**Kick-off: six-wheeled Mars rover model for teaching**

We build demonstration models to order for schools, science centres and outreach groups. They want a drivable model that shows how a planetary rover crosses rough ground, with a face that children take to. Each order is for one customer, who picks colours and head decoration. Expect ten a year. School budgets pay for it, so it must be cheap to build and to repair with hand tools.

**It must**
- keep all six wheels on the ground with an 80 mm rock under any one of them
- climb a 15 degree slope of dry sand and reach 0.2 m/s on the flat
- turn on the spot and drive sideways
- run 3 hours on a charge; schools refuse lithium drive batteries, and a teacher must change the battery without tools
- have a switch that stops all motion while the computer stays on
- send pictures from at least 300 mm above the ground

**Limits**
- 450 mm long, 350 mm wide and 560 mm high, wheels steered any way
- 3.3 kg ready to drive
- dry use, indoors and in sand pits, up to 35 °C
- anything that sticks out takes a 5 N push from a child's hand

**It must carry**
- the customer's action camera, 72 x 51 x 34 mm, 0.18 kg with its mount, on an adhesive shoe of 33 x 47 mm
- a Raspberry Pi 4, which our lessons run on: 85 x 56 mm, holes at 58 x 49 mm, its USB and network sockets in reach with the lid closed

We have a general model-making workshop: saws, bench drill, small lathe and mill, laser cutter, sheet bender, filament and resin printers, casting bench and soldering. Local firms do sheet metal, machining, moulding and powder coating, and hobby and electronics parts come by post.

---

**What the rock and the sand ask for**

At an estimated 2.9 kg the rover weighs 28 N, about 5 N a wheel. For side slopes I allow a quarter of it, 7 N, on one wheel. On 15 degrees of sand, with an assumed rolling resistance of 0.2, the pull is 28.4 x (0.26 + 0.19) = 13 N. Wheels of 46 mm radius then need 13 x 0.046 / 6 = 0.10 N m each, and the most loaded one 0.15 N m. I put a kerb hit at full speed at about 17 N on one wheel, to be tested.

**Three bogies instead of a differential**

A rocker-bogie needs two rockers, two bogies and a differential across the body: five moving links. Three plain bogies do the job with three. One on each side carries a front and a middle wheel, and one across the back carries the rear pair. The body rests on three pivots, so it needs no differential.

The side wheels stand 160 mm apart. An 80 mm rock under a middle wheel tilts the beam by asin(80/160) = 30 degrees, and the body tips about 4 degrees the other way. The stops are at 40. The rear wheels are 203 mm apart, so the same rock takes about 23 degrees of 30.

The price is that the body can tip forward over the side pivots. The battery, the heaviest single item, therefore has its middle 46 mm behind them.

**Every wheel steers**

Four steered corners would turn on the spot but not drive sideways, so all six wheels steer, 90 degrees each way. The steering axis crosses the wheel axis, so the wheel's weight puts no torque on the steering. Turning a 45 mm wide wheel on the spot takes about 0.8 x 7 N x 45 mm / 4 = 0.06 N m.

A standard hobby servo gives 0.27 N m at stall, and I count on half of that for long runs. It suits both jobs: a 180 degree type steers and a continuous type drives. Gearmotors with encoders would hold speed better, but need drivers and more wires. The most loaded wheel in sand works above the long-run figure, so longer steep climbs need a stronger servo.

**A servo inside the wheel**

The drive servo lies in the drum with its shaft pointing inboard. The bracket's post reaches 40.4 mm from the axle at the rim and the drum is 42.3 mm inside, which leaves 1.9 mm. That settles the wheel size. At 49 rpm it gives just over 0.23 m/s.

A separate axle with ball bearings would spare the servo, but adds a shaft and a coupling at six corners. I let the servo's own bush carry the wheel. The middle of the tread lies 8 mm behind the face of the shaft's boss, so the load does not overhang.

Cross horns sit in pockets of the bracket and the wheel hub. A U-shaped plate with two screws clamps each.

**The pivots and the raised wheel**

Each beam runs on a steel sleeve 7 mm across and 25 long, clamped by an M4 screw and glued into a flanged bearing piece in the body wall. The beam has 13.6 mm of drilled bore on it. A key in the beam meets the ends of a notch in the bearing piece and stops the swing.

In a kerb hit the rear pivot works hardest. The kerb pushes a wheel back at about axle height, 101.5 mm to the side of the pivot and 71 mm below it, so 17 N makes 17 x 124 = 2,110 N mm. On the sleeve's 29 mm³ that is 73 MPa, easy for steel, so the plastic round it is the limit. PLA would start yielding near 40 N on one wheel. ASA bears about 40 MPa against PLA's 55, so I expect it to start near 29 N, to be tested.

A steered wheel sweeps a ball of 51.2 mm radius about an axis only 41.5 mm from the wall. At the top of its swing a middle wheel would cut about 9 mm into the body. Wheel arches of 55 mm radius in the lower rear corners leave 3.8 mm there, and at least 2 mm on the way up.

**A tub round the battery**

Twelve servos at full speed draw about 0.7 A at 6 V, or 0.47 A from a 9.6 V pack through a 94% converter. The computer takes about 0.5 A more. Three hours need 2.9 Ah, so 2 Ah AA cells fall short. Eight larger NiMH cells of 3.8 Ah make a pack 140 mm long, and the body round it comes to 156 x 120 x 103 mm.

The computer lies above the pack, with the servo board on its header. Both converters stand upright beside the pack, between slots in the floor and in the rear wall. All twelve servos stalled take 12 x 0.6 = 7.2 A, so the 6 V converter is a 10 A type. The pack feeds everything through a 7.5 A fuse and a main switch. A second switch cuts only the servo supply.

**Printed, piece by piece**

Ten sets a year pay for no moulds. Laser-cut sheet would suit the tub, but not the brackets, servo frames or head. All made pieces are therefore printed in ASA. PLA is stiffer and cheaper, but it softens at about 55 to 60 °C, and a black wall in the sun gets hotter than that. ASA needs a closed printer with an extractor for its fumes. For the battery's sake the rover must still not stay in a hot car.

Layers follow the load: brackets print on their side, and beams lie lengthwise. Beams and bearing pieces are solid and their sleeve seats are drilled, because a printed hole is not true enough to run on. The deck is printed flat and solid, 5 mm thick, and split down the middle, so each half with its solar wing slides in from the side past the mast.

**Leads, assembly and repair**

Each beam has one groove, 4.4 x 7 mm, for two servo leads from each end. They go through windows in the bearing piece, which stay open over the whole swing. The drive lead makes a free loop at the steering. Leads are laid in before the cable cover closes, so no plug is threaded round the corner at the hub.

Bogies are built complete, then hung on the body. The electrics follow, then the top with its mast and head, then the deck, and last the battery, the covers and the action camera. The camera ribbon is folded in the tub so that the top can be laid aside.

To change the battery, lift the dummy drill off its hooks, part the plug, raise the latch and slide the pack out. A new drive servo takes a screwdriver, a hexagon key and a small spanner, at the rear also cutters for a cable tie. The top and the bogie must come off, because the servo's plug has to pass through the bearing piece.

**Check against the brief**

- Rock of 80 mm under one wheel: met, 34 of 40 degrees at the side and about 23 of 30 at the rear.
- Sand slope: the torque is there for short climbs only, until a stronger drive servo is chosen; grip and balance to be tested.
- Speed: 0.23 m/s calculated for a hard floor, to be tested on the ground. Level sand takes 0.04 of the 0.27 N m and with it a sixth of the speed. That leaves about 0.20 m/s and no margin, so a faster servo may be needed.
- Turning on the spot and sideways: met, 90 degrees each way.
- Three hours: 3.8 / 0.97 = 3.9 hours calculated on a hard floor, to be tested. Level sand draws about 1.3 A, which falls just short of 3 hours. A long climb in sand draws 1.9 A and empties the pack in 2 hours. The buyer has to say how much sand to count on, and a larger pack may be needed.
- No lithium drive battery, changed without tools: met.
- Motion stop with the computer on: met on the flat. The wheels have no brakes, so whether the gears hold the rover on a slope is to be tested.
- Camera height: met, lens at 366 mm against 300.
- Size: met, about 402 x 305 x 502 mm with the wheels steered, against 450 x 350 x 560.
- Mass: 2.9 kg estimated, to be weighed.
- Push of 5 N: about 4 MPa in the wing's bridges and 20 MPa at the foot of the taller antenna, if printed sound; to be tested. Pushed forward at that antenna's ball, the rover tips unless its centre of mass lies 5 x 365 / 28.4 = 64 mm behind the side pivots. That has to be worked out, and weight moved back if it falls short. A child will also lift the rover by a wing. In a deck of 2.6 mm its 28 N would make 84 MPa in the bridges: they would snap and it would fall on someone's feet. At 5 mm they get 84 x (2.6 / 5)² = 23 MPa, even without the tab that ties the rear wing to the deck. Pulled at the wing's outer edge, a single tab of 30 mm takes 28 x 80 / 125 = 18 MPa and a single deck screw 28 x 150 / 41 = 102 N. Printed ASA bears about 40 MPa; lifting by each wing has to be tested before release.
- Action camera: there is room on the left of the deck, but its shoe sticks only to the raised dummy cells; grip to be tested.
- Computer sockets: USB and network met, behind a clip-on cover.
- Dry use at 35 °C: to be tested in the shade, because the computer and the converters warm the tub from inside. In full sun a black wall that takes in 600 W/m² and sheds about 20 W/m² per degree reaches 35 + 30 = 65 °C. PLA would give way there; ASA softens only near 100 °C. It is less stiff and shrinks more, so fits and strengths have to be tested. ASA does not cool the tub, and the computer is rated for air of up to 50 °C, so it and the battery have to be tested in full sun too. If the air inside gets hotter, the tub needs a light colour.
- Sand: open. The servos have no seals and will wear, though they are cheap and can be replaced. They need seals and the floor's slots a mesh; neither is in the model yet.
- Customer's choice: met, by print colour and a head decoration that slides out.
- Hand-tool repair: met for the servos, missed for the converters, which have to be soldered in. They need screw terminals.
- Cost: not costed; parts and printing have to be priced before release.

The rover must not be dropped: the rear pivot and the servo bushes would suffer first.

design.py (build123d, millimetres) builds the pieces and their assembly, and ends with product, the parts list, where each made piece names the folder of its shop programs. Its other words: bodies: what moves as one, the first standing still; joins: how the copies of a body hold; joints: a tree, each at 0 in the pose drawn; stops: copies that meet at the end of a range; rolls: how it runs on the floor; cables: drawn only; order: each copy with the way it comes from, and how far; show: about six seconds of the product at work; along: threaded on before the wire is fixed; yearly: how many are made in a year; spec: the ratings, loads, sizes and flows of such a product; drives: what moves each axis; tools: tool points with their payload. Part 1 of 3:

FILE: design.py
"""Six-wheeled teaching rover on three passive bogies, printed in ASA. It faces -y; +x is its own left."""
import functools
import math

from build123d import *


# Running gear
TRACK, FRONT_BASE, REAR_BASE = 203, 160, 140
DRUM_R, DRUM_WALL, WHEEL_W, RIB_H, RIBS, RIB_TEETH = 44.5, 2.2, 45, 1.5, 12, 11
HUB_R, HUB_T, RING_R, LEAF_T, LEAF_W, LEAVES = 19.5, 10.5, 29, 1.8, 15, 3
AXLE_Z = DRUM_R + RIB_H
WALL = 3  # of the body
PIVOT_Y, PIVOT_Z = -FRONT_BASE / 2, 117
SIDE_SWING, REAR_SWING, STEER = 40, 30, 90  # a 90 mm rock takes 39 degrees under a middle wheel, 27 under a rear one

# Standard-size hobby servo, from its shaft and the underside of its flanges
SERVO_X, SERVO_W, SERVO_Z = (-10.2, 30.2), 20, (-26, 8.5)
FLANGE_X, FLANGE_W, FLANGE_T = (-18, 38), 19, 2.5
SERVO_HOLES = [(x, y) for x in (-14, 34) for y in (-5, 5)]  # 48 x 10
CASE_SCREWS = [(sum(SERVO_X) / 2 + x, y) for x in (-17.3, 17.3) for y in (-7.5, 7.5)]
SERVO_LEAD, GROMMET_W, GROMMET_H = (SERVO_X[1] + 3.5, 0, -22.5), (6.5, 4.2), 4.6  # the grommet tapers from root to tip
SPLINE_D, SPLINE_TEETH, GEAR_BOSS_Z = 5.8, 25, 10.5
HORN_R, HORN_HUB_D, HORN_Z = 15, 8.6, (14.5, 16.5)
HORN_T = HORN_Z[1] - HORN_Z[0]
FIT, PLUG_WAY = 0.3, 8.4  # round a part in a printed pocket; the opening that passes a servo's plug

# Holes for thread-cutting screws
PILOT, CLEAR, PLATE_PILOT, SMALL_PILOT, SMALL_CLEAR = 2.3, 3.3, 2.0, 1.7, 2.6
HORN_PILOT, HORN_CLEAR = 2.1, 2.8  # for the 2.6 screw of a 25-tooth plastic output shaft

# Wheel bracket, from the wheel's centre: x outboard, z up
POST_X = HORN_Z[0] + HUB_T - WHEEL_W / 2
SPINE_X, SPINE_W, SPINE_Z = (24.5, 32), 28, (-20, 61)
ARM_Z, ARM_R, SHOULDER_X = (50.5, 58), 20, 20
PLATE_T, WHEEL_PLATE_T, PLATE_SCREW_R, PLATE_SLOT = 3, 2.5, 15.5, 9.2
POST_T, GATE_X, GATE_W, SERVO_SINK = 7.5, 17, 8, 4.3

# Bogies, from the pivot on the chassis wall: x outward, y along the beam
BEAM_X, BEAM_Z = (3, 18), (-8.5, 4.5)
GROOVE_X, GROOVE_D = (7, 11.4), 7  # just takes two leads: the rest of the beam is solid, against twist
CRADLE_X, CRADLE_W, CRADLE_BAR, TUCK = (-38.5, 19.5), 25, 1, 0.65  # a side servo's flange is tucked under the bar
SERVO_SEAT = AXLE_Z + ARM_Z[1] + HORN_Z[0] - PIVOT_Z
BOGIE_HUB_R, BOGIE_RING_X, BOSS_R, BOSS_X = 13, (0.8, 7), 7.5, 19.5
REAR_KNEE, REAR_SWEEP, REAR_LOOP_Y, HOOD_Z = (58, 50), 35, 79, 14
LID_T, SIDE_COVER_SCREW, REAR_COVER_SCREW, LOOP_Y, HOOD_STEP = 2, (14.6, 42), (14.6, 24), 53, 4.5
SPIGOT_R, SPIGOT_L, RUN = 11, 5, 0.25
WINDOW_R, WINDOW_DIP, WINDOW_HALF, STOP_R, STOP_X, STOP_ANGLE = (5.4, 9.5), 17, 41, 7, 2, 50
BEARING_T, REAR_BOSS_R, KEEL_Y, BRIDGE_H = 3, 6.5, (14, 40), 5.5
SLEEVE_D, SLEEVE_BORE, SLEEVE_L, SLEEVE_HOLE, END_PLAY = 7, 4.3, 25, 7.1, 0.2  # the axle screw is tightened on a stock steel spacer
SLEEVE_X = (-WALL - BEARING_T, SLEEVE_L - WALL - BEARING_T)
WASHER_D, WASHER_T = 9, 0.8  # ISO 7089 M4
HUB_WINDOW_Y, HUB_WINDOW_Z, SLIT_W, RAMP_Y = (5.2, 10.2), (-5.7, 2.7), 1.6, 19
BEARING_SCREWS = [(y, z) for y in (-13, 13) for z in (-10, 16)]

# Body
BODY_W, FRONT_Y, REAR_Y, BODY_Z, BODY_H, REAR_CUT = 120, -102, 54, 98, 103, 28
FLOOR_T = 4.5  # carries the pack
FLOOR_Z, RIM_Z = BODY_Z + FLOOR_T, BODY_Z + BODY_H
DECK_SCREWS = [(53.5, -97), (41, 38.5)]
HATCH_W, HATCH_TOP = 38, 170
ARCH_R = 55  # a steered wheel sweeps a ball of radius 51.2
VENT_W, VENT_PITCH, INLET_X, INLETS, OUTLET_X, OUTLET_Z, OUTLET_H = 2.2, 4.4, (27, 42), 6, 15.4, (163, 184), 18
PORT_Y, PORT_Z, PORT_SIZE, PORT_COVER = -55, 159, (58, 32), (64, 40, 1.8)  # the left bogie swings past the cover
CLIP_SPAN, CLIP_T, CLIP_BARB = 38, 1.2, 0.6
MAIN_SWITCH_Z, MOTOR_SWITCH_Z = 182, 158
DRILL_W, DRILL_REACH, DRILL_Z, DRILL_WALL = 45, 33, (96, 207), 3
HOOK_X, HOOK_Z, HOOK_H, HOOK_DROP, DRILL_FLOOR = (18.7, 21.3), (118, 180), 6, 4, 1.6  # lifted off its hooks, its floor stays under the pack
COVER_T, PAD_T, PAD_W, PAD_Y = 3, 3, 56, -45
DECK_Z = RIM_Z + COVER_T
PANEL_T, CELL_H, CELL, CELL_PITCH = 5, 0.45, (8.7, 3.9), (9.8, 5)  # a child lifts the rover by its wings
DECK_X, DECK_Y, WING_X, WING_STEP = 69.5, 57, (78, 150), 10
FRONT_WING_Y, REAR_WING_Y = (FRONT_Y, -83, -10), (96, 74, 0)
WING_TABS, WING_BRIDGES, PEGS = [(-87, -57), (-51, -21), (8, 38)], [(93, 109), (120, 134)], [(39, -90), (16, 39)]

# Mast and head; the head's pieces are drawn from the chin: x to the rover's right, y up, z back from the face
MAST_Y, MAST_Z, HEAD_Z, MAST_FOOT, MAST_FLANGE, MAST_BORE, MAST_SCREW = -73.5, DECK_Z + PAD_T, 337, 35, 3.5, 21, 13
DRIVER_WAY = 3.6  # the holes in the mast pass the blade of a 2 mm hexagon driver
MAST_FLARE = [(0, 35, 2), (3, 32, 5), (7, 29.4, 8), (13, 27.4, 10.4), (22, 26.4, 11.4)]  # height, width, corner
FACE_Y, HEAD_D, HEAD_WALL, FACE_T = -95, 43, 2.6, 2.7
CHIN_X, CHEEK_R, BROW_R, CROWN_R = 25, 54, 21, 350
EYE, EYE_D, EYE_WHITE_D, PUPIL_D, PUPIL_OFF = (50.5, 50.5), 34.4, 37, 22, 5
EYE_SEAT, EYE_WHITE_T, PUPIL_PEG = 3.5, 5.5, (5.4, 4)
GAZE = (-85, -15)
MOUTH_W, MOUTH_Y, MOUTH_Z, LENS_Y, LATCH_Y, LEDGE_Z = 46, (8.5, 48), (0.5, 7.5), 29.5, 11.5, 9
LATCH_T, CAMERA_Z, HOLDER_Z, HOLDER_T, HOLDER_POST = 2.6, 11, 16, 2.5, (30, 27)
CAMERA_HOLES = [(x, LENS_Y + y) for x in (-10.5, 10.5) for y in (0, 12.5)]  # Raspberry Pi camera, 21 x 12.5
HAT_Z, HAT_HALF, HAT_TAB_X, STALK_PEG = (39, 41), 71, 30, (5, 8)
TALL_STALK = dict(path=[(54, 76, 38), (58, 91, 37), (59, 106, 34), (57, 119, 29)], d=(5.6, 7.4), ball=(45, 145.5, 16), r=19.5)
SHORT_STALK = dict(path=[(-41, 74, 38), (-40, 84, 38), (-41, 93, 36)], d=(5.6, 6.4), ball=(-58, 114.5, 19), r=18)

# Electrics
PACK, PACK_Y = (36, 140, 36), -104  # eight 4/3 A cells, 17.5 x 67.5, with their tabs, insulators and wrap
STRAP_Y, STRAP_LEG, TONGUE_T, PACK_PLAY, PACK_BARB = (-25, -13), 6, 2.4, 0.5, 2
PI_AT, PI_SIZE, PI_T, STACK, HAT_L, BOARD_T = (-30.5, -83, 148), (85, 56), 1.5, 11, 65, 1.6
PI_HOLES = [(x, y) for x in (3.5, 61.5) for y in (3.5, 52.5)]  # Raspberry Pi, 58 x 49
PI_HOLDER_T, USB_C_X, CSI_X, PITCH = 7, 11.2, 46, 2.54
CHANNELS = [(x + PITCH * k, 6) for x in (9.7, 22.2, 34.7, 49.5) for k in range(4)]
CONVERTER, CONVERTER_HOLES, CONVERTER_PAD = (49, 26), [(-17, 10), (17, -10)], (22, 10.5)
CONVERTER_Y, CONVERTER_Z, CARRIER_T, CARRIER_SCREW, SPACER_L = 2, 133, 7, 9, 5
PLUG_AT, PLUG_L, PLUG_POLE = (0, -121, 116), 24, 3.6  # behind the drill
FUSE_SCREW, FUSE_SIZE, FUSE_DROP, FUSE_EAR_T, FUSE_PITCH = (4, FRONT_Y, 194), (18, 10, 30), 36, 2, 9
LEAD_D, WIRE_D, LANE, WINDOW_Y, TIE_R = 1.1, 2.1, 2.8, 7.4, 3.2
RISER_X, RISER_Z, LEFT_RISER_Y, REAR_RISER, RIBBON_X = 44, 160, -20, (15, 150), 12
ACTION_AT, ACTION_BODY, ACTION_LIFT, FINGERS, THUMB_L = (52, -67, 229.9), (71.8, 25.5, 50.8), 8.5, 7.7, 20.6

UP, DOWN, OUT, IN, AFT, FORE = (0, 0, 1), (0, 0, -1), (1, 0, 0), (-1, 0, 0), (0, 1, 0), (0, -1, 0)
BASE = (Align.CENTER, Align.CENTER, Align.MIN)
CUT, SIDES = Mode.SUBTRACT, (-1, 1)


# ---------------------------------------------------------------- features

def block(x, y, z, mode=Mode.ADD):
    """A block between two values on each axis."""
    with Locations((min(x), min(y), min(z))):
        Box(abs(x[1] - x[0]), abs(y[1] - y[0]), abs(z[1] - z[0]), align=Align.MIN, mode=mode)


def rod(places, way, d, length, mode=Mode.ADD):
    with Locations(*[Plane(p, z_dir=way) for p in places]):
        Cylinder(d / 2, length, align=BASE, mode=mode)


def bore(places, way, d, depth, lead_in=0.0):
    rod(places, way, d, depth, CUT)
    if lead_in:
        with Locations(*[Plane(p, z_dir=way) for p in places]):
            Cone(d / 2 + lead_in, d / 2, lead_in, align=BASE, mode=CUT)


def about(width, centre=0.0):
    return centre - width / 2, centre + width / 2


def polar(r, degrees):
    return r * math.cos(math.radians(degrees)), r * math.sin(math.radians(degrees))


def corners(sketch, points):
    return [sketch.vertices().sort_by_distance((*p, 0))[0] for p in points]


def sector(radii, middle, half):
    with BuildSketch(mode=Mode.PRIVATE) as s:
        Circle(radii[1])
        Circle(radii[0], mode=CUT)
        Polygon((0, 0), *[polar(2 * radii[1], middle + k * half) for k in (-1, 0, 1)], align=None, mode=Mode.INTERSECT)
    return s.sketch


def horn_cross(grow=0.0):
    with BuildSketch(mode=Mode.PRIVATE) as s:
        Circle(HORN_HUB_D / 2 + 0.7 + grow)
        with PolarLocations(0, 4, 45):
            Polygon((0, -3.2 - grow), (HORN_R - 2, -2 - grow), (HORN_R - 2, 2 + grow), (0, 3.2 + grow), align=None)
        with PolarLocations(HORN_R - 2, 4, 45):
            Circle(2 + grow)
    return s.sketch


def spline_teeth(tight=0.0):
    with BuildSketch(mode=Mode.PRIVATE) as s:
        Polygon(*[polar((SPLINE_D - tight) / 2 - 0.25 * (k % 2), 180 * k / SPLINE_TEETH) for k in range(2 * SPLINE_TEETH)], align=None)
    return s.sketch


def plate_slot(angle):
    with BuildSketch(mode=Mode.PRIVATE) as s:
        with Locations(polar(ARM_R, angle)):
            SlotCenterToCenter(2 * ARM_R, PLATE_SLOT, rotation=angle)
    return s.sketch


# ---------------------------------------------------------------- wheels and brackets

def make_wheel():
    """A drum on three leaf arches, a ring and three tangent spokes; z runs outboard from the spoke face."""
    inner, tooth = DRUM_R - DRUM_WALL, (WHEEL_W - 1) / RIB_TEETH
    arch, arch_r = (25, 17.5), inner + 0.6 - 17.5
    with BuildPart() as p:
        with BuildSketch():
            with PolarLocations(arch_r, LEAVES, 90):
                Ellipse(arch[1], arch[0])
                Ellipse(arch[1] - LEAF_T, arch[0] - LEAF_T, mode=CUT)
            Circle(RING_R)
            Circle(RING_R - LEAF_T, mode=CUT)
        extrude(amount=LEAF_W)
        with BuildSketch():
            Circle(HUB_R)
            with PolarLocations(HUB_R - LEAF_T - 0.2, LEAVES, 60):
                Rectangle(LEAF_T, 21, align=Align.MIN)
        extrude(amount=HUB_T)
        with BuildSketch():
            Circle(DRUM_R)
            Circle(inner, mode=CUT)
        extrude(amount=WHEEL_W)
        # saw-toothed ribs, each with a lug at the open rim that keeps a soft sleeve on
        with BuildSketch(Plane.XZ, mode=Mode.PRIVATE) as saw:
            Polygon((inner + 0.5, 0.5), *[(DRUM_R + (RIB_H if k % 2 else 0.4), 0.5 + k * tooth / 2) for k in range(2 * RIB_TEETH + 1)],
                    (inner + 0.5, WHEEL_W - 0.5), align=None)
        rib = extrude(saw.sketch, 0.65, both=True, mode=Mode.PRIVATE)
        with PolarLocations(0, RIBS):
            add(rib)
        with BuildSketch(Plane.XY.offset(WHEEL_W - 1.6)):
            with PolarLocations(DRUM_R + RIB_H / 2 - 0.5, RIBS):
                Trapezoid(6, RIB_H + 0.6, 55, rotation=-90)
        extrude(amount=1.6)
        # dummy bolt heads where the arches meet the drum
        for leaf in range(LEAVES):
            for turn in (-9, 0, 9):
                angle = 90 + 360 / LEAVES * leaf + turn
                rod([(*polar(inner + 0.5, angle), LEAF_W / 2)], (*polar(-1, angle), 0), 2.6, 2.9)
        with BuildSketch(Plane.XY.offset(HUB_T)):
            add(horn_cross(0.15))
        extrude(amount=-HORN_T, mode=CUT)
        bore([(0, 0, 0)], UP, 7, HUB_T, 0.6)
        bore([(s * PLATE_SCREW_R, 0, HUB_T) for s in SIDES], DOWN, PLATE_PILOT, 8.5)
    return p.part


def make_wheel_plate():
    with BuildPart() as p:
        with BuildSketch():
            Circle(HUB_R)
            add(plate_slot(90), mode=CUT)
        extrude(amount=WHEEL_PLATE_T)
        chamfer(p.edges().group_by(Axis.Z)[-1], 0.5)
        bore([(s * PLATE_SCREW_R, 0, WHEEL_PLATE_T) for s in SIDES], DOWN, 2.8, WHEEL_PLATE_T, 1.1)
    return p.part


def arm_outline(reach):
    flank = polar(ARM_R, 62)
    with BuildSketch(mode=Mode.PRIVATE) as s:
        with BuildLine():
            ThreePointArc(flank, (-ARM_R, 0), (flank[0], -flank[1]))
            Polyline((flank[0], -flank[1]), (16.5, -SPINE_W / 2), (reach, -SPINE_W / 2), (reach, SPINE_W / 2), (16.5, SPINE_W / 2), flank)
        make_face()
    return s.sketch


@functools.cache
def make_bracket_left():
    """Hangs on the steering horn and holds the drive servo inside the drum; the lead leaves at +y."""
    low, high, pocket = SERVO_X[0] - FIT, SERVO_X[1] + FIT, POST_X - SERVO_Z[0] + 0.5
    with BuildPart() as p:
        with BuildSketch(Plane.XZ):
            Polygon((SPINE_X[0], SPINE_Z[0]), (SPINE_X[1], SPINE_Z[0]), (SPINE_X[1], SPINE_Z[1] - 5), (SPINE_X[1] - 5, SPINE_Z[1]),
                    (SHOULDER_X, SPINE_Z[1]), (SHOULDER_X, ARM_Z[0]), (SPINE_X[0], ARM_Z[0]), align=None)
        extrude(amount=SPINE_W / 2, both=True)
        fillet([e for e in p.edges() if e.center().X > SPINE_X[1] - 5.1 and e.center().Z > 0], 2.5)
        with BuildSketch(Plane.XY.offset(ARM_Z[0])):
            add(arm_outline(SHOULDER_X))
        extrude(amount=ARM_Z[1] - ARM_Z[0])
        for bottom, top in ((SPINE_Z[0], low), (high, high + POST_T)):
            with BuildSketch(Plane.XY.offset(bottom)):
                Polygon((POST_X, -11), (SPINE_X[0], -SPINE_W / 2), (SPINE_X[0], SPINE_W / 2), (POST_X, 11), align=None)
            extrude(amount=top - bottom)
        chamfer([e for e in p.edges().filter_by(Axis.Y) if abs(e.center().X - POST_X) < 0.01 and low - 0.01 < e.center().Z < high + 0.01], 0.6)
        block((SPINE_X[0], pocket), about(SERVO_W + 2 * FIT), (low, high), CUT)
        # the servo slides in from the lead's side, its grommet through a gate behind the upper screws, and then back into its pocket
        block((GATE_X, SPINE_X[0]), (-GATE_W / 2, SPINE_W / 2), (high, high + POST_T), CUT)
        block((SPINE_X[0], pocket), about(GATE_W), (high, high + POST_T), CUT)
        for z in ((SPINE_Z[0], low), (high, high + POST_T)):  # these pass the driver to the steering horn's screw
            block((POST_X, POST_X + 2), about(4.4), z, CUT)
        block((SPINE_X[0], pocket), (-2.5, 8), (high, ARM_Z[0]), CUT)
        block((SPINE_X[0] - 3, pocket - 1), (-2.5, SPINE_W / 2), (ARM_Z[0] - 6, ARM_Z[0] + 4), CUT)
        block((SPINE_X[0], SPINE_X[0] + 1.6), (-2.5, 4.5), (high + POST_T + 1.5, ARM_Z[0] - 7))  # this lip keeps the lead off the wheel's rim
        block((SHOULDER_X, SHOULDER_X + 3.3), about(SPINE_W - 5), (ARM_Z[1], ARM_Z[1] + 1.6), CUT)
        with BuildSketch(Plane.XY.offset(ARM_Z[1])):
            add(horn_cross(0.15))
        extrude(amount=-HORN_T, mode=CUT)
        bore([(0, 0, ARM_Z[0])], UP, 7, ARM_Z[1] - ARM_Z[0], 0.5)
        bore([(0, s * PLATE_SCREW_R, ARM_Z[1]) for s in SIDES], DOWN, PLATE_PILOT, ARM_Z[1] - ARM_Z[0])
        bore([(POST_X, y, z) for z, y in SERVO_HOLES], OUT, PILOT, 9, 0.4)
    return p.part


def make_bracket_right():
    return mirror(make_bracket_left(), Plane.XZ)


def make_bracket_plate():
    """Clamps the steering horn; its two tongues hook under the bracket's shoulder."""
    with BuildPart() as p:
        with BuildSketch():
            add(arm_outline(SHOULDER_X - 0.2))
        extrude(amount=PLATE_T)
        fillet([e for e in p.edges().group_by(Axis.Z)[-1] if e.center().X < SHOULDER_X - 1], 1.2)
        block((SHOULDER_X - 1, SHOULDER_X + 3), about(SPINE_W - 5.6), (0, 1.35))
        extrude(plate_slot(0), PLATE_T, mode=CUT)
        bore([(0, s * PLATE_SCREW_R, PLATE_T) for s in SIDES], DOWN, 2.8, PLATE_T, 1.1)
    return p.part


# ---------------------------------------------------------------- bogies

SIDE_AXIS = (TRACK / 2 - BODY_W / 2, FRONT_BASE / 2)
REAR_AXIS = (REAR_BASE - REAR_Y, TRACK / 2)


def cradle(x, y):
    """The frame round a steering servo whose shaft stands at x, y."""
    with BuildSketch(Plane.XY.offset(BEAM_Z[0]), mode=Mode.PRIVATE) as s:
        with Locations((x + sum(CRADLE_X) / 2, y)):
            RectangleRounded(CRADLE_X[1] - CRADLE_X[0], CRADLE_W, 2)
    extrude(s.sketch, BEAM_Z[1] - BEAM_Z[0])


def cradle_pockets(x, y):
    seat, inner = SERVO_SEAT - FLANGE_T, x + CRADLE_X[0]
    block((x - SERVO_X[1] - FIT, x - SERVO_X[0] + FIT + TUCK), about(SERVO_W + 2 * FIT, y), (BEAM_Z[0], HOOD_Z), CUT)
    block((inner + CRADLE_BAR, x - FLANGE_X[0] + FIT), about(FLANGE_W + 2 * FIT, y), (seat, HOOD_Z), CUT)
    block((inner, x), about(FLANGE_W + 2 * FIT, y), (seat, BEAM_Z[1]), CUT)
    block((inner, x - FLANGE_X[0]), about(2.2, y), (seat - 2.5, seat), CUT)
    block((x, x + CRADLE_X[1]), about(FLANGE_W + 2 * FIT, y), (seat + 1.5, HOOD_Z), CUT)
    bore([(x - a, y + b, seat) for a, b in SERVO_HOLES], DOWN, PILOT, seat - BEAM_Z[0], 0.4)
    bore([(x - a, y + b, BEAM_Z[0]) for a, b in SERVO_HOLES], UP, PILOT, 1, 0.6)
    with BuildSketch(Plane.XY.offset(seat), mode=Mode.PRIVATE) as mouth:
        with Locations((x - sum(SERVO_X) / 2, y)):
            Rectangle(SERVO_X[1] - SERVO_X[0] + 2 * FIT + 1.2, SERVO_W + 2 * FIT - 0.2)
    extrude(mouth.sketch, -0.6, taper=45, mode=CUT)


def bogie_hub(flat_z):
    """The boss at the pivot, flat on the side of the cable cover."""
    with BuildPart(mode=Mode.PRIVATE) as hub:
        with BuildSketch():
            Polygon((BOGIE_RING_X[0], 0), (BOSS_X, 0), (BOSS_X, BOSS_R - 1), (BOSS_X - 1, BOSS_R), (15, BOSS_R + 0.3), (10, 9.8),
                    (BOGIE_RING_X[1], BOGIE_HUB_R - 0.6), (BOGIE_RING_X[1] - 1, BOGIE_HUB_R), (BOGIE_RING_X[0], BOGIE_HUB_R), align=None)
        revolve(axis=Axis.X)
        block((BOGIE_RING_X[1], BEAM_X[1] + 0.2), about(30), (flat_z, 4 * flat_z), CUT)
    return hub.part


def bogie_socket(swing, face):
    """The bore that runs on the axle's sleeve, the skirt round the bearing with its stop key, and the leads' ways; face is the grooved side of the beam."""
    floor, way = SPIGOT_L + END_PLAY, math.copysign(1, face)
    bottom, deep = face - way * GROOVE_D, HUB_WINDOW_Z[way < 0]
    bore([(BOGIE_RING_X[0], 0, 0)], OUT, 2 * (SPIGOT_R + RUN), floor - BOGIE_RING_X[0], 0.4)
    for s in SIDES:  # each lead is laid in on edge through a slit, so that no plug is threaded round the corner
        block((floor, GROOVE_X[0]), [s * y for y in HUB_WINDOW_Y], HUB_WINDOW_Z, CUT)
        block((BOGIE_RING_X[0], GROOVE_X[0]), about(SLIT_W, s * WINDOW_Y), (0, way * BOGIE_HUB_R), CUT)
        with BuildSketch(Plane.YZ.offset(GROOVE_X[0]), mode=Mode.PRIVATE) as ramp:
            Polygon(*[(s * a, b) for a, b in [(HUB_WINDOW_Y[0], face), (HUB_WINDOW_Y[0], deep), (HUB_WINDOW_Y[1] + 2, deep), (RAMP_Y, bottom), (RAMP_Y, face)]], align=None)
        extrude(ramp.sketch, GROOVE_X[1] - GROOVE_X[0], OUT, mode=CUT)
    extrude(Plane.YZ.offset(STOP_X) * sector((STOP_R, SPIGOT_R + 1), 90, STOP_ANGLE - swing), floor - STOP_X + 0.5)
    bore([(floor, 0, 0)], OUT, SLEEVE_HOLE, BOSS_X, 0.4)
    bore([(BOSS_X, 0, 0)], IN, WASHER_D + 2 * FIT, BOSS_X - SLEEVE_X[1] + END_PLAY)


def make_side_bogie():
    """A bar with a lead groove below and a servo cradle at each end; one shape serves both sides."""
    x, y = SIDE_AXIS
    end, hood_w, roof = y - CRADLE_W / 2, GROOVE_X[1] + 2 - BEAM_X[0], HOOD_Z - 1.6
    sill = SERVO_SEAT - FLANGE_T  # level with the flange's seat, so that a plug can tip into the tunnel under the hood's roof
    with BuildPart() as p:
        block(BEAM_X, (-y, y), BEAM_Z)
        chamfer(p.edges().filter_by(Axis.Y).group_by(Axis.Z)[-1], 1)
        add(bogie_hub(BEAM_Z[0]))
        for s in SIDES:
            cradle(x, s * y)
            with BuildSketch(Plane.YZ.offset(BEAM_X[0])) as hood:  # over the steering servo's lead
                Polygon(*[(s * a, b) for a, b in [(end - 13, 0), (y + CRADLE_W / 2 - 2, 0), (y + CRADLE_W / 2 - 2, HOOD_Z - 3), (y, HOOD_Z - 3),
                                                  (y - 2, HOOD_Z), (end - 3, HOOD_Z), (end - 9.5, BEAM_Z[1]), (end - 13, BEAM_Z[1])]][::s], align=None)
                fillet(corners(hood, [(s * (end - 9.5), BEAM_Z[1])]), 5)
            extrude(amount=hood_w)
            with BuildSketch(Plane.XY.offset(BEAM_Z[1])):
                with Locations((BEAM_X[0], s * (y + CRADLE_W / 2 - 2.5))):
                    RectangleRounded(hood_w, 5, 2, align=(Align.MIN, Align.CENTER))
            extrude(amount=HOOD_Z - 1 - BEAM_Z[1])
        bogie_socket(SIDE_SWING, BEAM_Z[0])
        for s in SIDES:
            cradle_pockets(x, s * y)
            with BuildSketch(Plane.YZ.offset(GROOVE_X[0])):  # the groove, and a slanted tunnel that passes the steering servo's plug
                Polygon(*[(s * a, b) for a, b in [(RAMP_Y, BEAM_Z[0]), (end - 6, BEAM_Z[0]), (end, sill), (end + 3, sill), (end + 3, roof), (end - 2, roof),
                                                  (end - 12.5, BEAM_Z[0] + GROOVE_D), (RAMP_Y, BEAM_Z[0] + GROOVE_D)]][::s], align=None)
            extrude(amount=GROOVE_X[1] - GROOVE_X[0], mode=CUT)
        bore([(SIDE_COVER_SCREW[0], s * SIDE_COVER_SCREW[1], BEAM_Z[0]) for s in SIDES], UP, PILOT, 9, 0.3)
        bore([(13, 0, BOGIE_HUB_R)], DOWN, 3, BOGIE_HUB_R)  # hole over the axle
    return p.part


def make_side_cover():
    end = SIDE_AXIS[1] - CRADLE_W / 2
    with BuildPart() as p:
        block(BEAM_X, (-end, end), (0, LID_T))
        block((0, BOGIE_RING_X[1] + FIT), about(21), (0, LID_T), CUT)
        with BuildSketch():  # open to the side, so that the cover goes on over the drive leads
            with Locations(*[(GROOVE_X[1], s * LOOP_Y) for s in SIDES]):
                RectangleRounded(15, 8, 2, align=(Align.MAX, Align.CENTER))
        extrude(amount=LID_T, mode=CUT)
        for s in SIDES:  # these locate it in the groove
            block((GROOVE_X[0] + 0.2, GROOVE_X[1] - 0.2), (s * (end - 10), s * (end - 6 - FIT)), (LID_T, LID_T + 1))
        bore([(SIDE_COVER_SCREW[0], s * SIDE_COVER_SCREW[1], 0) for s in SIDES], UP, CLEAR, LID_T)
    return p.part


def rear_knee(x):
    """Where a line that runs across the rear beam at x turns back."""
    return REAR_KNEE[0] + (REAR_KNEE[1] - REAR_KNEE[0]) * (x - BEAM_X[0]) / (BEAM_X[1] - BEAM_X[0])


def rear_arm(x, y):
    """The point of that line at y."""
    return x + max(y - rear_knee(x), 0) / math.tan(math.radians(REAR_SWEEP)), y


def rear_strip(span, end):
    """A strip of the rear beam from above: across behind the body, then swept back to the cradles."""
    front, back = ((x, rear_knee(x)) for x in span)
    half = [back, rear_arm(span[1], end), rear_arm(span[0], end), front]
    with BuildSketch(mode=Mode.PRIVATE) as s:
        Polygon(*half, *[(x, -y) for x, y in half[::-1]], align=None)
        for x, y in (front, back):  # the wide bend leaves room for a middle wheel at the top of its swing
            fillet(corners(s, [(x, k * y) for k in SIDES]), 6 + BEAM_X[1] - x)
    return s.sketch


def make_rear_bogie():
    """A bar with a lead groove above and the servos lying lengthwise; it ends up along x, as it lies in the rover and on the print bed."""
    x, y = REAR_AXIS
    end, loop = y - CRADLE_W / 2, rear_arm(sum(GROOVE_X) / 2, REAR_LOOP_Y)
    with BuildPart() as beam:
        extrude(Plane.XY.offset(BEAM_Z[0]) * rear_strip(BEAM_X, end + 2), BEAM_Z[1] - BEAM_Z[0])
        add(bogie_hub(BEAM_Z[1]))
        rod([(BOGIE_RING_X[1], 0, 0)], OUT, 2 * REAR_BOSS_R, BOSS_X - BOGIE_RING_X[1] - 1)
        with BuildSketch(Plane.YZ.offset(BEAM_X[0])):  # a keel makes up for the leads' ways at the hub
            keel = [(KEEL_Y[0], -BOGIE_HUB_R - 0.5), (KEEL_Y[1], BEAM_Z[0])]
            Polygon(*[(-a, b) for a, b in keel[::-1]], *keel, align=None)
        extrude(amount=BEAM_X[1] - BEAM_X[0])
        for s in SIDES:
            cradle(x, s * y)
        with BuildSketch(Plane.XY.offset(BEAM_Z[1])):
            add(rear_strip(GROOVE_X, end - 2))
            Rectangle(2 * BEAM_X[1], 2 * RAMP_Y, mode=CUT)
        extrude(amount=-GROOVE_D, mode=CUT)
        with BuildSketch(Plane.XY.offset(BEAM_Z[0])):  # these pass the drive servos' plugs
            for s in SIDES:
                with Locations((loop[0], s * loop[1])):
                    Rectangle(PLUG_WAY, 3.6, rotation=s * REAR_SWEEP)
        extrude(amount=BEAM_Z[1] - BEAM_Z[0], mode=CUT)
        bogie_socket(REAR_SWING, BEAM_Z[1])
        for s in SIDES:
            cradle_pockets(x, s * y)
        bore([(REAR_COVER_SCREW[0], s * REAR_COVER_SCREW[1], BEAM_Z[1]) for s in SIDES], DOWN, PILOT, 9, 0.3)
    with BuildPart() as p:
        add(beam.part, rotation=(0, 0, 90))
    return p.part


def make_rear_cover():
    """Closes the rear groove; a hood at each end takes in the steering servo's lead, and its step shares one of that servo's screws. It ends up along x, like its bogie."""
    x, y = REAR_AXIS
    hood, start, top = (x + CRADLE_X[0], x - SERVO_X[1] - FIT), y - CRADLE_W / 2 - 7, 8.5
    with BuildPart() as cover:
        extrude(rear_strip(BEAM_X, y - CRADLE_W / 2 + 2), LID_T)
        chamfer(cover.edges().group_by(Axis.Z)[-1], 0.6)
        with BuildSketch(Plane.YZ.offset(BEAM_X[0])):  # a bridge over the axle's boss
            Trapezoid(2 * RAMP_Y, BRIDGE_H, 25, align=(Align.CENTER, Align.MIN))
        extrude(amount=BEAM_X[1] - BEAM_X[0])
        bore([(0, 0, -BEAM_Z[1])], OUT, 2 * (REAR_BOSS_R + FIT), BOSS_X)
        block((0, BOGIE_RING_X[1] + FIT), about(2 * BOGIE_HUB_R), (0, top), CUT)
        block((x - 15, x), about(TRACK), (0, LID_T), CUT)
        for s in SIDES:
            with BuildSketch(Plane.YZ.offset(hood[0])):
                Polygon(*[(s * a, b) for a, b in [(start - 2, 0), (y + 9, 0), (y + 9, HOOD_STEP), (y + 1.8, HOOD_STEP), (y + 1.8, top), (start + 5, top), (start - 2, 1)]][::s], align=None)
            extrude(amount=hood[1] - hood[0])
            with BuildSketch(Plane.YZ.offset(hood[0] + 1.5)):
                Polygon(*[(s * a, b) for a, b in [(start, 0), (y + 0.4, 0), (y + 0.4, top - 1.5), (start + 6, top - 1.5)]][::s], align=None)
            extrude(amount=hood[1] - hood[0] - 3, mode=CUT)
            block((hood[0] + 1.5, hood[1]), (s * (y + 0.4 - PLUG_WAY), s * (y + 0.4)), (2, top), CUT)
        bore([(x - SERVO_HOLES[-1][0], s * (y + SERVO_HOLES[-1][1]), 0) for s in SIDES], UP, CLEAR, HOOD_STEP)
        bore([(REAR_COVER_SCREW[0], s * REAR_COVER_SCREW[1], 0) for s in SIDES], UP, CLEAR, LID_T)
    with BuildPart() as p:
        add(cover.part, rotation=(0, 0, 90))
    return p.part


def make_bogie_bearing():
    """A spigot through the chassis wall, with the seat of the axle's sleeve, two lead windows and the notch that ends the swing."""
    back = -WALL - BEARING_T
    with BuildPart() as p:
        with BuildSketch(Plane.YZ.offset(back)):
            with Locations((0, 3)):
                RectangleRounded(34, 34, 4)
        extrude(amount=BEARING_T)
        rod([(back, 0, 0)], OUT, 2 * SPIGOT_R, SPIGOT_L - back)
        chamfer(p.edges().group_by(Axis.X)[-1], 0.5)
        for middle in (-WINDOW_DIP, 180 + WINDOW_DIP):  # these stay open to the bogie's windows over its whole swing
            extrude(Plane.YZ.offset(back) * sector(WINDOW_R, middle, WINDOW_HALF), SPIGOT_L - back, mode=CUT)
        extrude(Plane.YZ.offset(STOP_X - FIT) * sector((STOP_R - FIT, SPIGOT_R + 1), 90, STOP_ANGLE), SPIGOT_L, mode=CUT)
        bore([(SPIGOT_L, 0, 0)], IN, SLEEVE_HOLE, SPIGOT_L - back, 0.3)
        bore([(back, y, z) for y, z in BEARING_SCREWS], OUT, CLEAR, BEARING_T)
    return p.part


# ---------------------------------------------------------------- body

PIVOTS = {"right": Location((-BODY_W / 2, PIVOT_Y, PIVOT_Z), (0, 0, 180)), "left": Location((BODY_W / 2, PIVOT_Y, PIVOT_Z)),
          "rear": Location((0, REAR_Y, PIVOT_Z), (0, 0, 90))}
COVER_SCREWS = [(s * x, y) for s in SIDES for x, y in DECK_SCREWS]
MAST_SCREWS = [(a * MAST_SCREW, b * MAST_SCREW) for a in SIDES for b in SIDES]
PI_POSTS = [(PI_AT[0] + x, PI_AT[1] + y) for x, y in PI_HOLES]
STRAP_X = PACK[0] / 2 + FIT + STRAP_LEG / 2
CARRIERS = [Plane((s * (PACK[0] / 2 + FIT + CARRIER_T), CONVERTER_Y, CONVERTER_Z), x_dir=DOWN, z_dir=(s, 0, 0)).location for s in SIDES]
CONVERTERS = [frame * Location((0, 0, SPACER_L)) for frame in CARRIERS]
FLOOR_SCREWS = [*PI_POSTS, *[(s * STRAP_X, sum(STRAP_Y) / 2) for s in SIDES],
                *[(s * (PACK[0] / 2 + FIT + CARRIER_T / 2), CONVERTER_Y + k * CARRIER_SCREW) for s in SIDES for k in SIDES]]
RAISED_WHEEL = Vector(TRACK / 2, -PIVOT_Y, AXLE_Z - PIVOT_Z).rotate(Axis.X, SIDE_SWING) + Vector(0, PIVOT_Y, PIVOT_Z)  # a middle wheel's centre, its bogie at the stop


def at(frame, point):
    return tuple(round(v, 3) for v in (frame * Location(point)).position)


def along(frame, way):
    return tuple(round(b - a, 3) for a, b in zip(at(frame, (0, 0, 0)), at(frame, way)))


def body_outline():
    half = [(BODY_W / 2, FRONT_Y), (BODY_W / 2, REAR_Y - REAR_CUT), (BODY_W / 2 - REAR_CUT, REAR_Y)]
    with BuildSketch(mode=Mode.PRIVATE) as s:
        Polygon(*half, *[(-x, y) for x, y in half[::-1]], align=None)
        fillet([v for v in s.vertices() if v.Y > 0], 20)
        fillet([v for v in s.vertices() if v.Y < 0], 1)
    return s.sketch


def wheel_arches(radius):
    """The room that the middle wheels sweep, steered any way, as their bogies lift them."""
    with BuildPart(mode=Mode.PRIVATE) as p:
        with Locations(*[Location((s * RAISED_WHEEL.X, RAISED_WHEEL.Y, RAISED_WHEEL.Z), (0, 0, 90 - 90 * s)) for s in SIDES]):
            Sphere(radius, arc_size1=0, align=BASE)
            Cylinder(radius, RAISED_WHEEL.Z - BODY_Z + 1, align=(Align.CENTER, Align.CENTER, Align.MAX))
    return p.part


def make_chassis():
    """The tub, drawn where it stands in the rover."""
    inside, rail = BODY_W / 2 - WALL, PACK[0] / 2 + FIT
    with BuildPart() as p:
        extrude(Plane.XY.offset(BODY_Z) * body_outline(), BODY_H)
        chamfer(p.edges().group_by(Axis.Z)[0], 0.5)
        add(wheel_arches(ARCH_R), mode=CUT)  # behind the middle servos
        with BuildPart(mode=CUT):
            with BuildSketch(Plane.XY.offset(FLOOR_Z)):
                add(body_outline())
                offset(amount=-WALL, kind=Kind.INTERSECTION)
            extrude(amount=BODY_H)
            add(wheel_arches(ARCH_R + WALL), mode=CUT)
        for x, y in COVER_SCREWS:  # insert bosses, tapered into the wall
            root = (x * inside / abs(x), FRONT_Y + WALL) if y < 0 else (x * 1.05, y * 1.05)
            rod([(x, y, RIM_Z)], DOWN, 8.4, 10)
            with BuildSketch(Plane.XY.offset(RIM_Z - 10)):
                with Locations((x, y)):
                    Circle(4.2)
            with BuildSketch(Plane.XY.offset(RIM_Z - 22)):
                with Locations(root):
                    Circle(0.8)
            loft()
        bore([(x, y, RIM_Z) for x, y in COVER_SCREWS], DOWN, 4, 8)
        for frame in PIVOTS.values():
            bore([at(frame, (-WALL, 0, 0))], along(frame, OUT), 2 * SPIGOT_R + 0.4, WALL, 0.4)
            bore([at(frame, (0, y, z)) for y, z in BEARING_SCREWS], along(frame, IN), CLEAR, WALL)
        with BuildSketch(Plane.XZ.offset(-FRONT_Y)):  # battery hatch, pointed so that it prints
            Polygon((-HATCH_W / 2, FLOOR_Z), (HATCH_W / 2, FLOOR_Z), (HATCH_W / 2, HATCH_TOP), (4, HATCH_TOP + 17), (-4, HATCH_TOP + 17), (-HATCH_W / 2, HATCH_TOP), align=None)
        extrude(amount=-WALL, mode=CUT)
        for s in SIDES:
            for z in HOOK_Z:
                block((s * (HOOK_X[0] - FIT), s * (HOOK_X[1] + FIT)), (FRONT_Y, FRONT_Y + WALL), (z, z + HOOK_H + HOOK_DROP + 1), CUT)
            for y in ((FRONT_Y + WALL + 3, STRAP_Y[0] - FIT), (CONVERTER_Y + CONVERTER[1] / 2 + 1 + FIT, PACK_Y + PACK[1] + 1)):
                block((s * rail, s * (rail + 2)), y, (FLOOR_Z, FLOOR_Z + 6))
            for k in range(INLETS):  # air comes in under the converters and leaves beside the switches
                block([s * x for x in INLET_X], about(VENT_W, CONVERTER_Y + (k - (INLETS - 1) / 2) * VENT_PITCH), (BODY_Z, FLOOR_Z), CUT)
            with Locations(*[(s * (OUTLET_X + k * VENT_PITCH), REAR_Y, z) for k in range(2) for z in OUTLET_Z]):
                Box(VENT_W, 3 * WALL, OUTLET_H, mode=CUT)
        block(about(PACK[0] / 2), (PACK_Y + PACK[1] + PACK_PLAY, PACK_Y + PACK[1] + 3.4), (FLOOR_Z, FLOOR_Z + 6))  # the pack's stop
        bore([(x, y, BODY_Z) for x, y in FLOOR_SCREWS], UP, CLEAR, FLOOR_T, 1.35)
        block((inside, inside + WALL), about(PORT_SIZE[0], PORT_Y), about(PORT_SIZE[1], PORT_Z), CUT)
        bore([(0, REAR_Y, MAIN_SWITCH_Z)], FORE, 20.2, WALL)  # round rocker switch, 20 mm, with its key
        block(about(2.4), (REAR_Y - WALL, REAR_Y), (MAIN_SWITCH_Z, MAIN_SWITCH_Z + 11), CUT)
        bore([(0, REAR_Y, MOTOR_SWITCH_Z)], FORE, 6.3, WALL)
        rod([FUSE_SCREW], AFT, 7, 9.5)
        bore([FUSE_SCREW], AFT, PILOT, 8.5, 0.4)
    return p.part


def make_top_cover():
    with BuildPart() as p:
        extrude(body_outline(), COVER_T)
        with BuildSketch(Plane.XY.offset(COVER_T)) as pad:
            with Locations((0, FRONT_Y)):
                Rectangle(PAD_W - 2 * FIT, PAD_Y - FRONT_Y - FIT, align=(Align.CENTER, Align.MIN))
            fillet(pad.vertices().group_by(Axis.Y)[-1], 4)
        extrude(amount=PAD_T)
        rod([(0, MAST_Y, COVER_T + PAD_T)], UP, MAST_BORE - 0.4, 2)
        bore([(0, MAST_Y, 0)], UP, MAST_BORE - 3.6, COVER_T + PAD_T + 2, 0.5)
        bore([(x, MAST_Y + y, 0) for x, y in MAST_SCREWS], UP, CLEAR, COVER_T + PAD_T)
        bore([(x, y, 0) for x, y in COVER_SCREWS], UP, CLEAR, COVER_T)
    return p.part


def solar_cells():
    """The middles of the cells on the left panel, clear of its edges, screws and pegs."""
    deck = [((i + 0.55) * CELL_PITCH[0], -83 + j * CELL_PITCH[1]) for i in range(7) for j in range(28)]
    deck = [(x, y) for x, y in deck if (x > PAD_W / 2 or y > PAD_Y + 4) and y < min(DECK_Y - 3, 76 - 0.57 * x)
            and all(abs(x - a) > 8.6 or abs(y - b) > 6.3 for a, b in DECK_SCREWS + PEGS)]
    wing = []
    for tip, step, root in (FRONT_WING_Y, REAR_WING_Y):
        way = math.copysign(CELL_PITCH[1], tip - root)
        for i in range(7):
            last = step if i == 6 else tip
            wing += [(WING_X[0] + 6.6 + i * CELL_PITCH[0], root + way * (j + 1.2)) for j in range(int(abs(last - root) / CELL_PITCH[1]) - 1)]
    return deck + wing


@functools.cache
def make_solar_panel_left():
    """Half of the deck with its two wing panels on tabs, all dummies; printed solid, a wing bears the rover's weight."""
    deck = [(0.1, PAD_Y), (PAD_W / 2, PAD_Y), (PAD_W / 2, FRONT_Y), (DECK_X, FRONT_Y), (DECK_X, DECK_Y - 12), (DECK_X - 21, DECK_Y), (0.1, DECK_Y)]
    with BuildPart() as p:
        with BuildSketch() as s:
            Polygon(*deck, align=None)
            fillet(corners(s, [deck[1], deck[3], deck[4], deck[5]]), 4)
            for tip, step, root in (FRONT_WING_Y, REAR_WING_Y):
                wing = [(WING_X[0], root), (WING_X[1], root), (WING_X[1], step), (WING_X[1] - WING_STEP, step), (WING_X[1] - WING_STEP, tip), (WING_X[0], tip)]
                Polygon(*(wing if tip > root else wing[::-1]), align=None)
                fillet(corners(s, wing), 4)
            for y0, y1 in WING_TABS:
                with Locations((DECK_X - 1, y0)):
                    Rectangle(WING_X[0] - DECK_X + 2, y1 - y0, align=Align.MIN)
            for x0, x1 in WING_BRIDGES:
                with Locations((x0, FRONT_WING_Y[2] - 1)):
                    Rectangle(x1 - x0, REAR_WING_Y[2] - FRONT_WING_Y[2] + 2, align=Align.MIN)
            fillet(corners(s, [(x, y) for pair in WING_BRIDGES for x in pair for y in (FRONT_WING_Y[2], REAR_WING_Y[2])]), 2.5)
            fillet(corners(s, [(x, y) for pair in WING_TABS for y in pair for x in (DECK_X, WING_X[0])]), 1.5)
        extrude(amount=PANEL_T)
        chamfer(p.edges().group_by(Axis.Z)[-1], 0.5)
        rod([(x, y, PANEL_T) for x, y in DECK_SCREWS + PEGS], UP, 7.8, CELL_H)
        rod([(x, y, PANEL_T) for x, y in PEGS], UP, 5, 7)
        bore([(x, y, PANEL_T + CELL_H) for x, y in DECK_SCREWS], DOWN, CLEAR, PANEL_T + CELL_H, 1.72)
        with Locations(*[(x, y, PANEL_T) for x, y in solar_cells()]):
            Box(*CELL, CELL_H, align=BASE)
    return p.part


def make_solar_panel_right():
    return make_solar_panel_left().mirror(Plane.YZ)


def drill_outline(inset):
    """Straight flanks that run into a half-round nose."""
    with BuildSketch(mode=Mode.PRIVATE) as s:
        SlotOverall(2 * (DRILL_REACH - inset), DRILL_W - 2 * inset, rotation=90)
        split(bisect_by=Plane.XZ)
    return s.sketch


def make_drill():
    """A dummy drill box that hangs over the battery hatch on four hooks; lift it and it comes off."""
    height = DRILL_Z[1] - DRILL_Z[0]
    with BuildPart() as p:
        extrude(drill_outline(0), height)
        fillet([e for e in p.edges().group_by(Axis.Z)[-1] if e.center().Y < -0.1], 1.5)
        extrude(Plane.XY.offset(DRILL_FLOOR) * drill_outline(DRILL_WALL), height - DRILL_FLOOR - DRILL_WALL, mode=CUT)
        for s in SIDES:
            for z in HOOK_Z:
                z -= DRILL_Z[0]
                with BuildSketch(Plane.YZ.offset(min(s * HOOK_X[0], s * HOOK_X[1]))):
                    Polygon((-7, z), (WALL + FIT, z), (WALL + FIT, z - HOOK_DROP + 1), (WALL + 1.2, z - HOOK_DROP), (WALL + 3, z - HOOK_DROP),
                            (WALL + 3, z + HOOK_H), (-7, z + HOOK_H), align=None)
                extrude(amount=HOOK_X[1] - HOOK_X[0])
    return p.part


def make_port_cover():
    """Clips over the computer's USB and network sockets on two spring bars; a fingernail in the notch draws it off over their 45 degree ramps. z points into the body."""
    w, h, t = PORT_COVER
    with BuildPart() as p:
        with BuildSketch(Plane.XY.offset(-t)):
            RectangleRounded(w - 2.4, h - 2.4, 2)
        with BuildSketch(Plane.XY.offset(-0.8)):
            RectangleRounded(w, h, 3)
        loft()
        with BuildSketch():
            RectangleRounded(w, h, 3)
        extrude(amount=-0.8)
        for s in SIDES:
            side, edge, crest, top = PORT_SIZE[0] / 2 - FIT, PORT_SIZE[1] / 2 - FIT, PORT_SIZE[1] / 2 + CLIP_BARB, WALL + 2.6
            block((s * side, s * (side - 1.6)), about(PORT_SIZE[1] - 8), (0, WALL - 0.5))
            block(about(CLIP_SPAN + 6), (s * edge, s * (edge - CLIP_T)), (0, top))
            block(about(CLIP_SPAN), (s * edge, s * (edge - CLIP_T)), (0, 1.2), CUT)
            with BuildSketch(Plane.YZ.offset(-3)):
                Polygon(*[(s * a, b) for a, b in [(edge, WALL - FIT), (crest, WALL + CLIP_BARB), (crest, WALL + 0.9), (edge, top)]][::s], align=None)
            extrude(amount=6)
        block(about(14), (-h / 2, 2.5 - h / 2), (-t / 2, 0), CUT)
    return p.part


def make_pi_holder():
    """An upright frame under one end of the computer: x along it, y up."""
    span, height = PI_HOLES[1][1] - PI_HOLES[0][1], PI_AT[2] - FLOOR_Z
    with BuildPart() as p:
        with BuildSketch():
            Rectangle(span + 7, height, align=(Align.CENTER, Align.MIN))
            RectangleRounded(span - 7, 2 * (height - 11), 8, mode=CUT)
            with Locations((0, height)):
                RectangleRounded(span - 7, 7, 1.5, mode=CUT)
        extrude(amount=PI_HOLDER_T / 2, both=True)
        bore([(s * span / 2, 0, 0) for s in SIDES], AFT, PILOT, 11)
        bore([(s * span / 2, height, 0) for s in SIDES], FORE, 3.5, 6)  # heat-set insert M2.5 x 4
    return p.part


def make_battery_latch():
    """A bridge over the pack with a springy tongue whose tip lies on the pack; lift it and the pack slides out."""
    half, top = PACK[0] / 2 + FIT, PACK[2] + PACK_PLAY
    catch, barb = PACK_Y - PACK_PLAY, PACK[2] - PACK_BARB
    with BuildPart() as p:
        block(about(2 * (half + STRAP_LEG)), STRAP_Y, (0, top + TONGUE_T))
        block(about(2 * half), STRAP_Y, (0, top), CUT)
        with BuildSketch(Plane.YZ):
            Polygon((STRAP_Y[0], top), (STRAP_Y[0], top + TONGUE_T), (catch - 8.5, top + TONGUE_T), (catch - 8.5, top + 1), (catch - 2, barb),
                    (catch, barb), (catch, PACK[2]), (catch + 8, PACK[2]), (catch + 10, top), align=None)
        extrude(amount=10, both=True)
        bore([(s * STRAP_X, sum(STRAP_Y) / 2, 0) for s in SIDES], UP, PILOT, 11)
    return p.part

def make_converter_holder():
    """An open frame beside the pack that carries a converter upright on two spacers, with air on both its faces: x down, z toward the board."""
    foot, top = CONVERTER_Z - FLOOR_Z, CONVERTER_HOLES[0][0] - 4
    with BuildPart() as p:
        with BuildSketch() as s:
            with Locations((top, 0)):
                Rectangle(foot - top, CONVERTER[1] + 2, align=(Align.MIN, Align.CENTER))
            fillet(s.vertices().group_by(Axis.X)[0], 4)
            RectangleRounded(2 * CONVERTER_HOLES[1][0] - 2, CONVERTER[1] - 14, 3, mode=CUT)
        extrude(amount=-CARRIER_T)
        bore([(x, y, 0) for x, y in CONVERTER_HOLES], DOWN, PILOT, CARRIER_T, 0.3)
        bore([(foot, k * CARRIER_SCREW, -CARRIER_T / 2) for k in SIDES], IN, PILOT, 9.5, 0.3)
    return p.part


# ---------------------------------------------------------------- mast and head

def make_mast():
    """Its corner flutes key the nuts at the foot; the screws at the top are driven through the foot's holes before those are used."""
    height = HEAD_Z - MAST_Z
    with BuildPart() as p:
        with BuildSketch():
            RectangleRounded(MAST_FOOT, MAST_FOOT, MAST_FLARE[0][2])
        extrude(amount=MAST_FLANGE)
        for z, width, corner in MAST_FLARE:
            with BuildSketch(Plane.XY.offset(MAST_FLANGE + z)):
                RectangleRounded(width, width, corner)
        loft()
        extrude(p.faces().sort_by(Axis.Z)[-1], height / 2 - MAST_FLANGE - MAST_FLARE[-1][0])
        with BuildSketch(Plane.XY.offset(MAST_FLANGE)):
            with PolarLocations(MAST_SCREW * math.sqrt(2) + 3, 4, 45):
                SlotCenterToCenter(7.6, 6)
        extrude(amount=MAST_FLARE[-1][0], mode=CUT)
        bore([(x, y, 0) for x, y in MAST_SCREWS], UP, DRIVER_WAY, MAST_FLANGE)
        bore([(0, 0, 0)], UP, MAST_BORE, height / 2, 0.6)
        mirror(about=Plane.XY.offset(height / 2))
    return p.part


def head_outline(inset):
    """A bean of tangent arcs: chin, cheeks, brows and a hollow crown."""
    brow = Vector(CHIN_X + CHEEK_R - BROW_R, CHEEK_R)
    crown = Vector(0, CHEEK_R + math.sqrt((CROWN_R + BROW_R) ** 2 - brow.X ** 2))
    peak, ear = brow + (crown - brow).normalized() * (BROW_R - inset), (CHIN_X + CHEEK_R - inset, CHEEK_R)
    with BuildSketch(mode=Mode.PRIVATE) as s:
        with BuildLine():
            Line((-CHIN_X, inset), (CHIN_X, inset))
            for k in SIDES:
                RadiusArc((k * CHIN_X, inset), (k * ear[0], ear[1]), -k * (CHEEK_R - inset))
                RadiusArc((k * ear[0], ear[1]), (k * peak.X, peak.Y), -k * (BROW_R - inset))
            RadiusArc(peak, (-peak.X, peak.Y), CROWN_R + inset)
        make_face()
    return s.sketch


def hat_outline(play):
    with BuildSketch(mode=Mode.PRIVATE) as s:
        add(head_outline(0.3 if play == 0 else -5))
        with Locations((0, 40)):
            Rectangle(2 * HAT_HALF + 10, 60, align=(Align.CENTER, Align.MIN), mode=Mode.INTERSECT)
        add(head_outline(1.5 - play))
        with Locations((0, 1.2)):
            Rectangle(2 * CHIN_X - 10, 2, align=(Align.CENTER, Align.MIN))
        with Locations(*[(k * HAT_TAB_X, 1.5) for k in SIDES]):
            Rectangle(8 + 2 * play, 6)
        Rectangle(2 * (HAT_HALF + play), 200, mode=Mode.INTERSECT)
    return s.sketch


def make_head():
    eyes, posts = [(s * EYE[0], EYE[1], 0) for s in SIDES], [(s * HOLDER_POST[0], HOLDER_POST[1], HOLDER_Z) for s in SIDES]
    neck = MAST_Y - FACE_Y
    with BuildPart() as p:
        extrude(head_outline(0), HEAD_D)
        chamfer(p.edges().group_by(Axis.Z)[0], 1.2)
        chamfer(p.edges().group_by(Axis.Z)[-1], 0.5)
        extrude(Plane.XY.offset(FACE_T) * head_outline(HEAD_WALL), HAT_Z[0] - FACE_T, mode=CUT)
        extrude(Plane.XY.offset(HAT_Z[0]) * head_outline(9), HEAD_D, mode=CUT)
        block(about(MAST_FOOT), (1, 7.5), (1.5, HAT_Z[0] - 0.2))
        extrude(Plane.XY.offset(HAT_Z[0] - 0.2) * hat_outline(FIT), HAT_Z[1] - HAT_Z[0] + 0.4, mode=CUT)
        bore([(x, 60, z) for x, _, z in (TALL_STALK["path"][0], SHORT_STALK["path"][0])], AFT, TALL_STALK["d"][0] + 2 * FIT, 20)
        rod([(x, y, 1.5) for x, y, _ in eyes], UP, EYE_WHITE_D + 3.6, FACE_T + EYE_SEAT - 1.5)
        bore(eyes, UP, EYE_D, FACE_T, 1.8)
        bore([(x, y, FACE_T + EYE_SEAT) for x, y, _ in eyes], DOWN, EYE_WHITE_D + FIT, EYE_SEAT, 0.4)
        block(about(MOUTH_W + 6), (MOUTH_Y[0] - 2, MOUTH_Y[1] + 2), (1.5, LEDGE_Z))
        block(about(MOUTH_W + 0.4), (MOUTH_Y[0] - 0.2, MOUTH_Y[1] + 0.2), (0, MOUTH_Z[1]), CUT)
        block(about(MOUTH_W - 3), (MOUTH_Y[0] - 0.2, MOUTH_Y[1] + 0.2), (0, LEDGE_Z), CUT)
        rod(posts, DOWN, 7, HOLDER_Z - 1.5)
        bore(posts, DOWN, PILOT, 9)
        rod([(0, 0, neck)], FORE, MAST_BORE - 0.4, 2)
        bore([(0, -2, neck)], AFT, MAST_BORE - 3.6, 10)
        bore([(x, 0, neck + y) for x, y in MAST_SCREWS], AFT, 4, 6)  # heat-set insert M3 x 4
    return p.part


def ball_seat(stalk):
    """Where a stalk meets its ball, z toward the ball's centre."""
    way = (Vector(stalk["ball"]) - Vector(stalk["path"][-1])).normalized()
    return Plane(Vector(stalk["ball"]) - way * (stalk["r"] - 1), z_dir=way)


def make_hat():
    """The back plate of the head, which slides in from above and carries the two stalks."""
    with BuildPart() as p:
        extrude(Plane.XY.offset(HAT_Z[0]) * hat_outline(0), HAT_Z[1] - HAT_Z[0])
        for stalk in (TALL_STALK, SHORT_STALK):
            seat, (thin, thick) = ball_seat(stalk), stalk["d"]
            path = Edge.make_spline([*stalk["path"], seat.origin], tangents=[Vector(AFT), seat.z_dir])
            for k in range(9):
                with BuildSketch(Plane(path @ (k / 8), x_dir=(path % (k / 8)).cross(Vector(UP)), z_dir=path % (k / 8))):
                    Circle((thin + (thick - thin) * k / 8) / 2)
            loft()
            rod([stalk["path"][0]], FORE, thin, 12)
            rod([seat.origin], seat.z_dir, *STALK_PEG)
    return p.part


def antenna_ball(stalk):
    with BuildPart() as p:
        with Locations((0, 0, stalk["r"] - 1)):
            Sphere(stalk["r"])
        split(bisect_by=Plane.XY)
        bore([(0, 0, 0)], UP, STALK_PEG[0] + 0.2, STALK_PEG[1] + 1, 0.3)
    return p.part


def make_large_ball():
    return antenna_ball(TALL_STALK)


def make_small_ball():
    return antenna_ball(SHORT_STALK)


def make_eye_white():
    with BuildPart() as p:
        Cylinder(EYE_WHITE_D / 2, EYE_WHITE_T, align=BASE)
        bore([(0, 0, 0)], UP, PUPIL_PEG[0] + 2 * FIT, PUPIL_PEG[1], 0.3)
        bore([(0, 0, 0)], UP, SMALL_CLEAR, EYE_WHITE_T)
    return p.part


def make_pupil():
    """Its peg is off centre: turn it in the eye to change the gaze, and clamp it with the screw behind."""
    with BuildPart() as p:
        with Locations((PUPIL_OFF, 0, -2.4)):
            Cylinder(PUPIL_D / 2, 2.2, align=BASE)
        chamfer(p.edges().group_by(Axis.Z)[0], 1)
        rod([(0, 0, PUPIL_PEG[1])], DOWN, PUPIL_PEG[0], PUPIL_PEG[1] + 1)
        chamfer(p.edges().group_by(Axis.Z)[-1], 0.3)
        bore([(0, 0, PUPIL_PEG[1])], DOWN, SMALL_PILOT, 5.6)
    return p.part


def make_mouth():
    with BuildPart() as p:
        block(about(MOUTH_W), MOUTH_Y, MOUTH_Z)
        chamfer(p.edges().group_by(Axis.Z)[0], 0.6)
        with BuildSketch(Plane.XY.offset(MOUTH_Z[0])):
            with Locations((0, LENS_Y - 1.5)):
                Ellipse(13.5, 14.5)
            with Locations((0, LENS_Y + 11)):
                Circle(6.8, mode=CUT)
        extrude(amount=2, mode=CUT)
        bore([(0, LENS_Y, MOUTH_Z[1])], DOWN, 7.6, MOUTH_Z[1], 0.5)
        bore([(0, LATCH_Y, MOUTH_Z[1])], DOWN, SMALL_PILOT, 5.9)
    return p.part


def make_mouth_latch():
    """A bar across the back of the mouth's frame; take out its screw and the mouth comes out at the front."""
    with BuildPart() as p:
        with BuildSketch():
            SlotOverall(MOUTH_W + 7, 7)
        extrude(amount=LATCH_T)
        rod([(0, 0, 0)], DOWN, 6.4, LEDGE_Z - MOUTH_Z[1])
        bore([(0, 0, LATCH_T)], DOWN, SMALL_CLEAR, 5)
    return p.part


def make_camera_holder():
    rise = HOLDER_Z - CAMERA_Z - 1
    with BuildPart() as p:
        with BuildSketch():
            with Locations((0, HOLDER_POST[1])):
                SlotCenterToCenter(2 * HOLDER_POST[0], 8)
            with Locations((0, LENS_Y + 6)):
                RectangleRounded(28, 20, 3)
        extrude(amount=HOLDER_T)
        rod([(x, y, 0) for x, y in CAMERA_HOLES], DOWN, 4.8, rise)
        bore([(x, y, -rise) for x, y in CAMERA_HOLES], UP, SMALL_PILOT, rise + HOLDER_T)
        bore([(s * HOLDER_POST[0], HOLDER_POST[1], 0) for s in SIDES], UP, CLEAR, HOLDER_T)
    return p.part
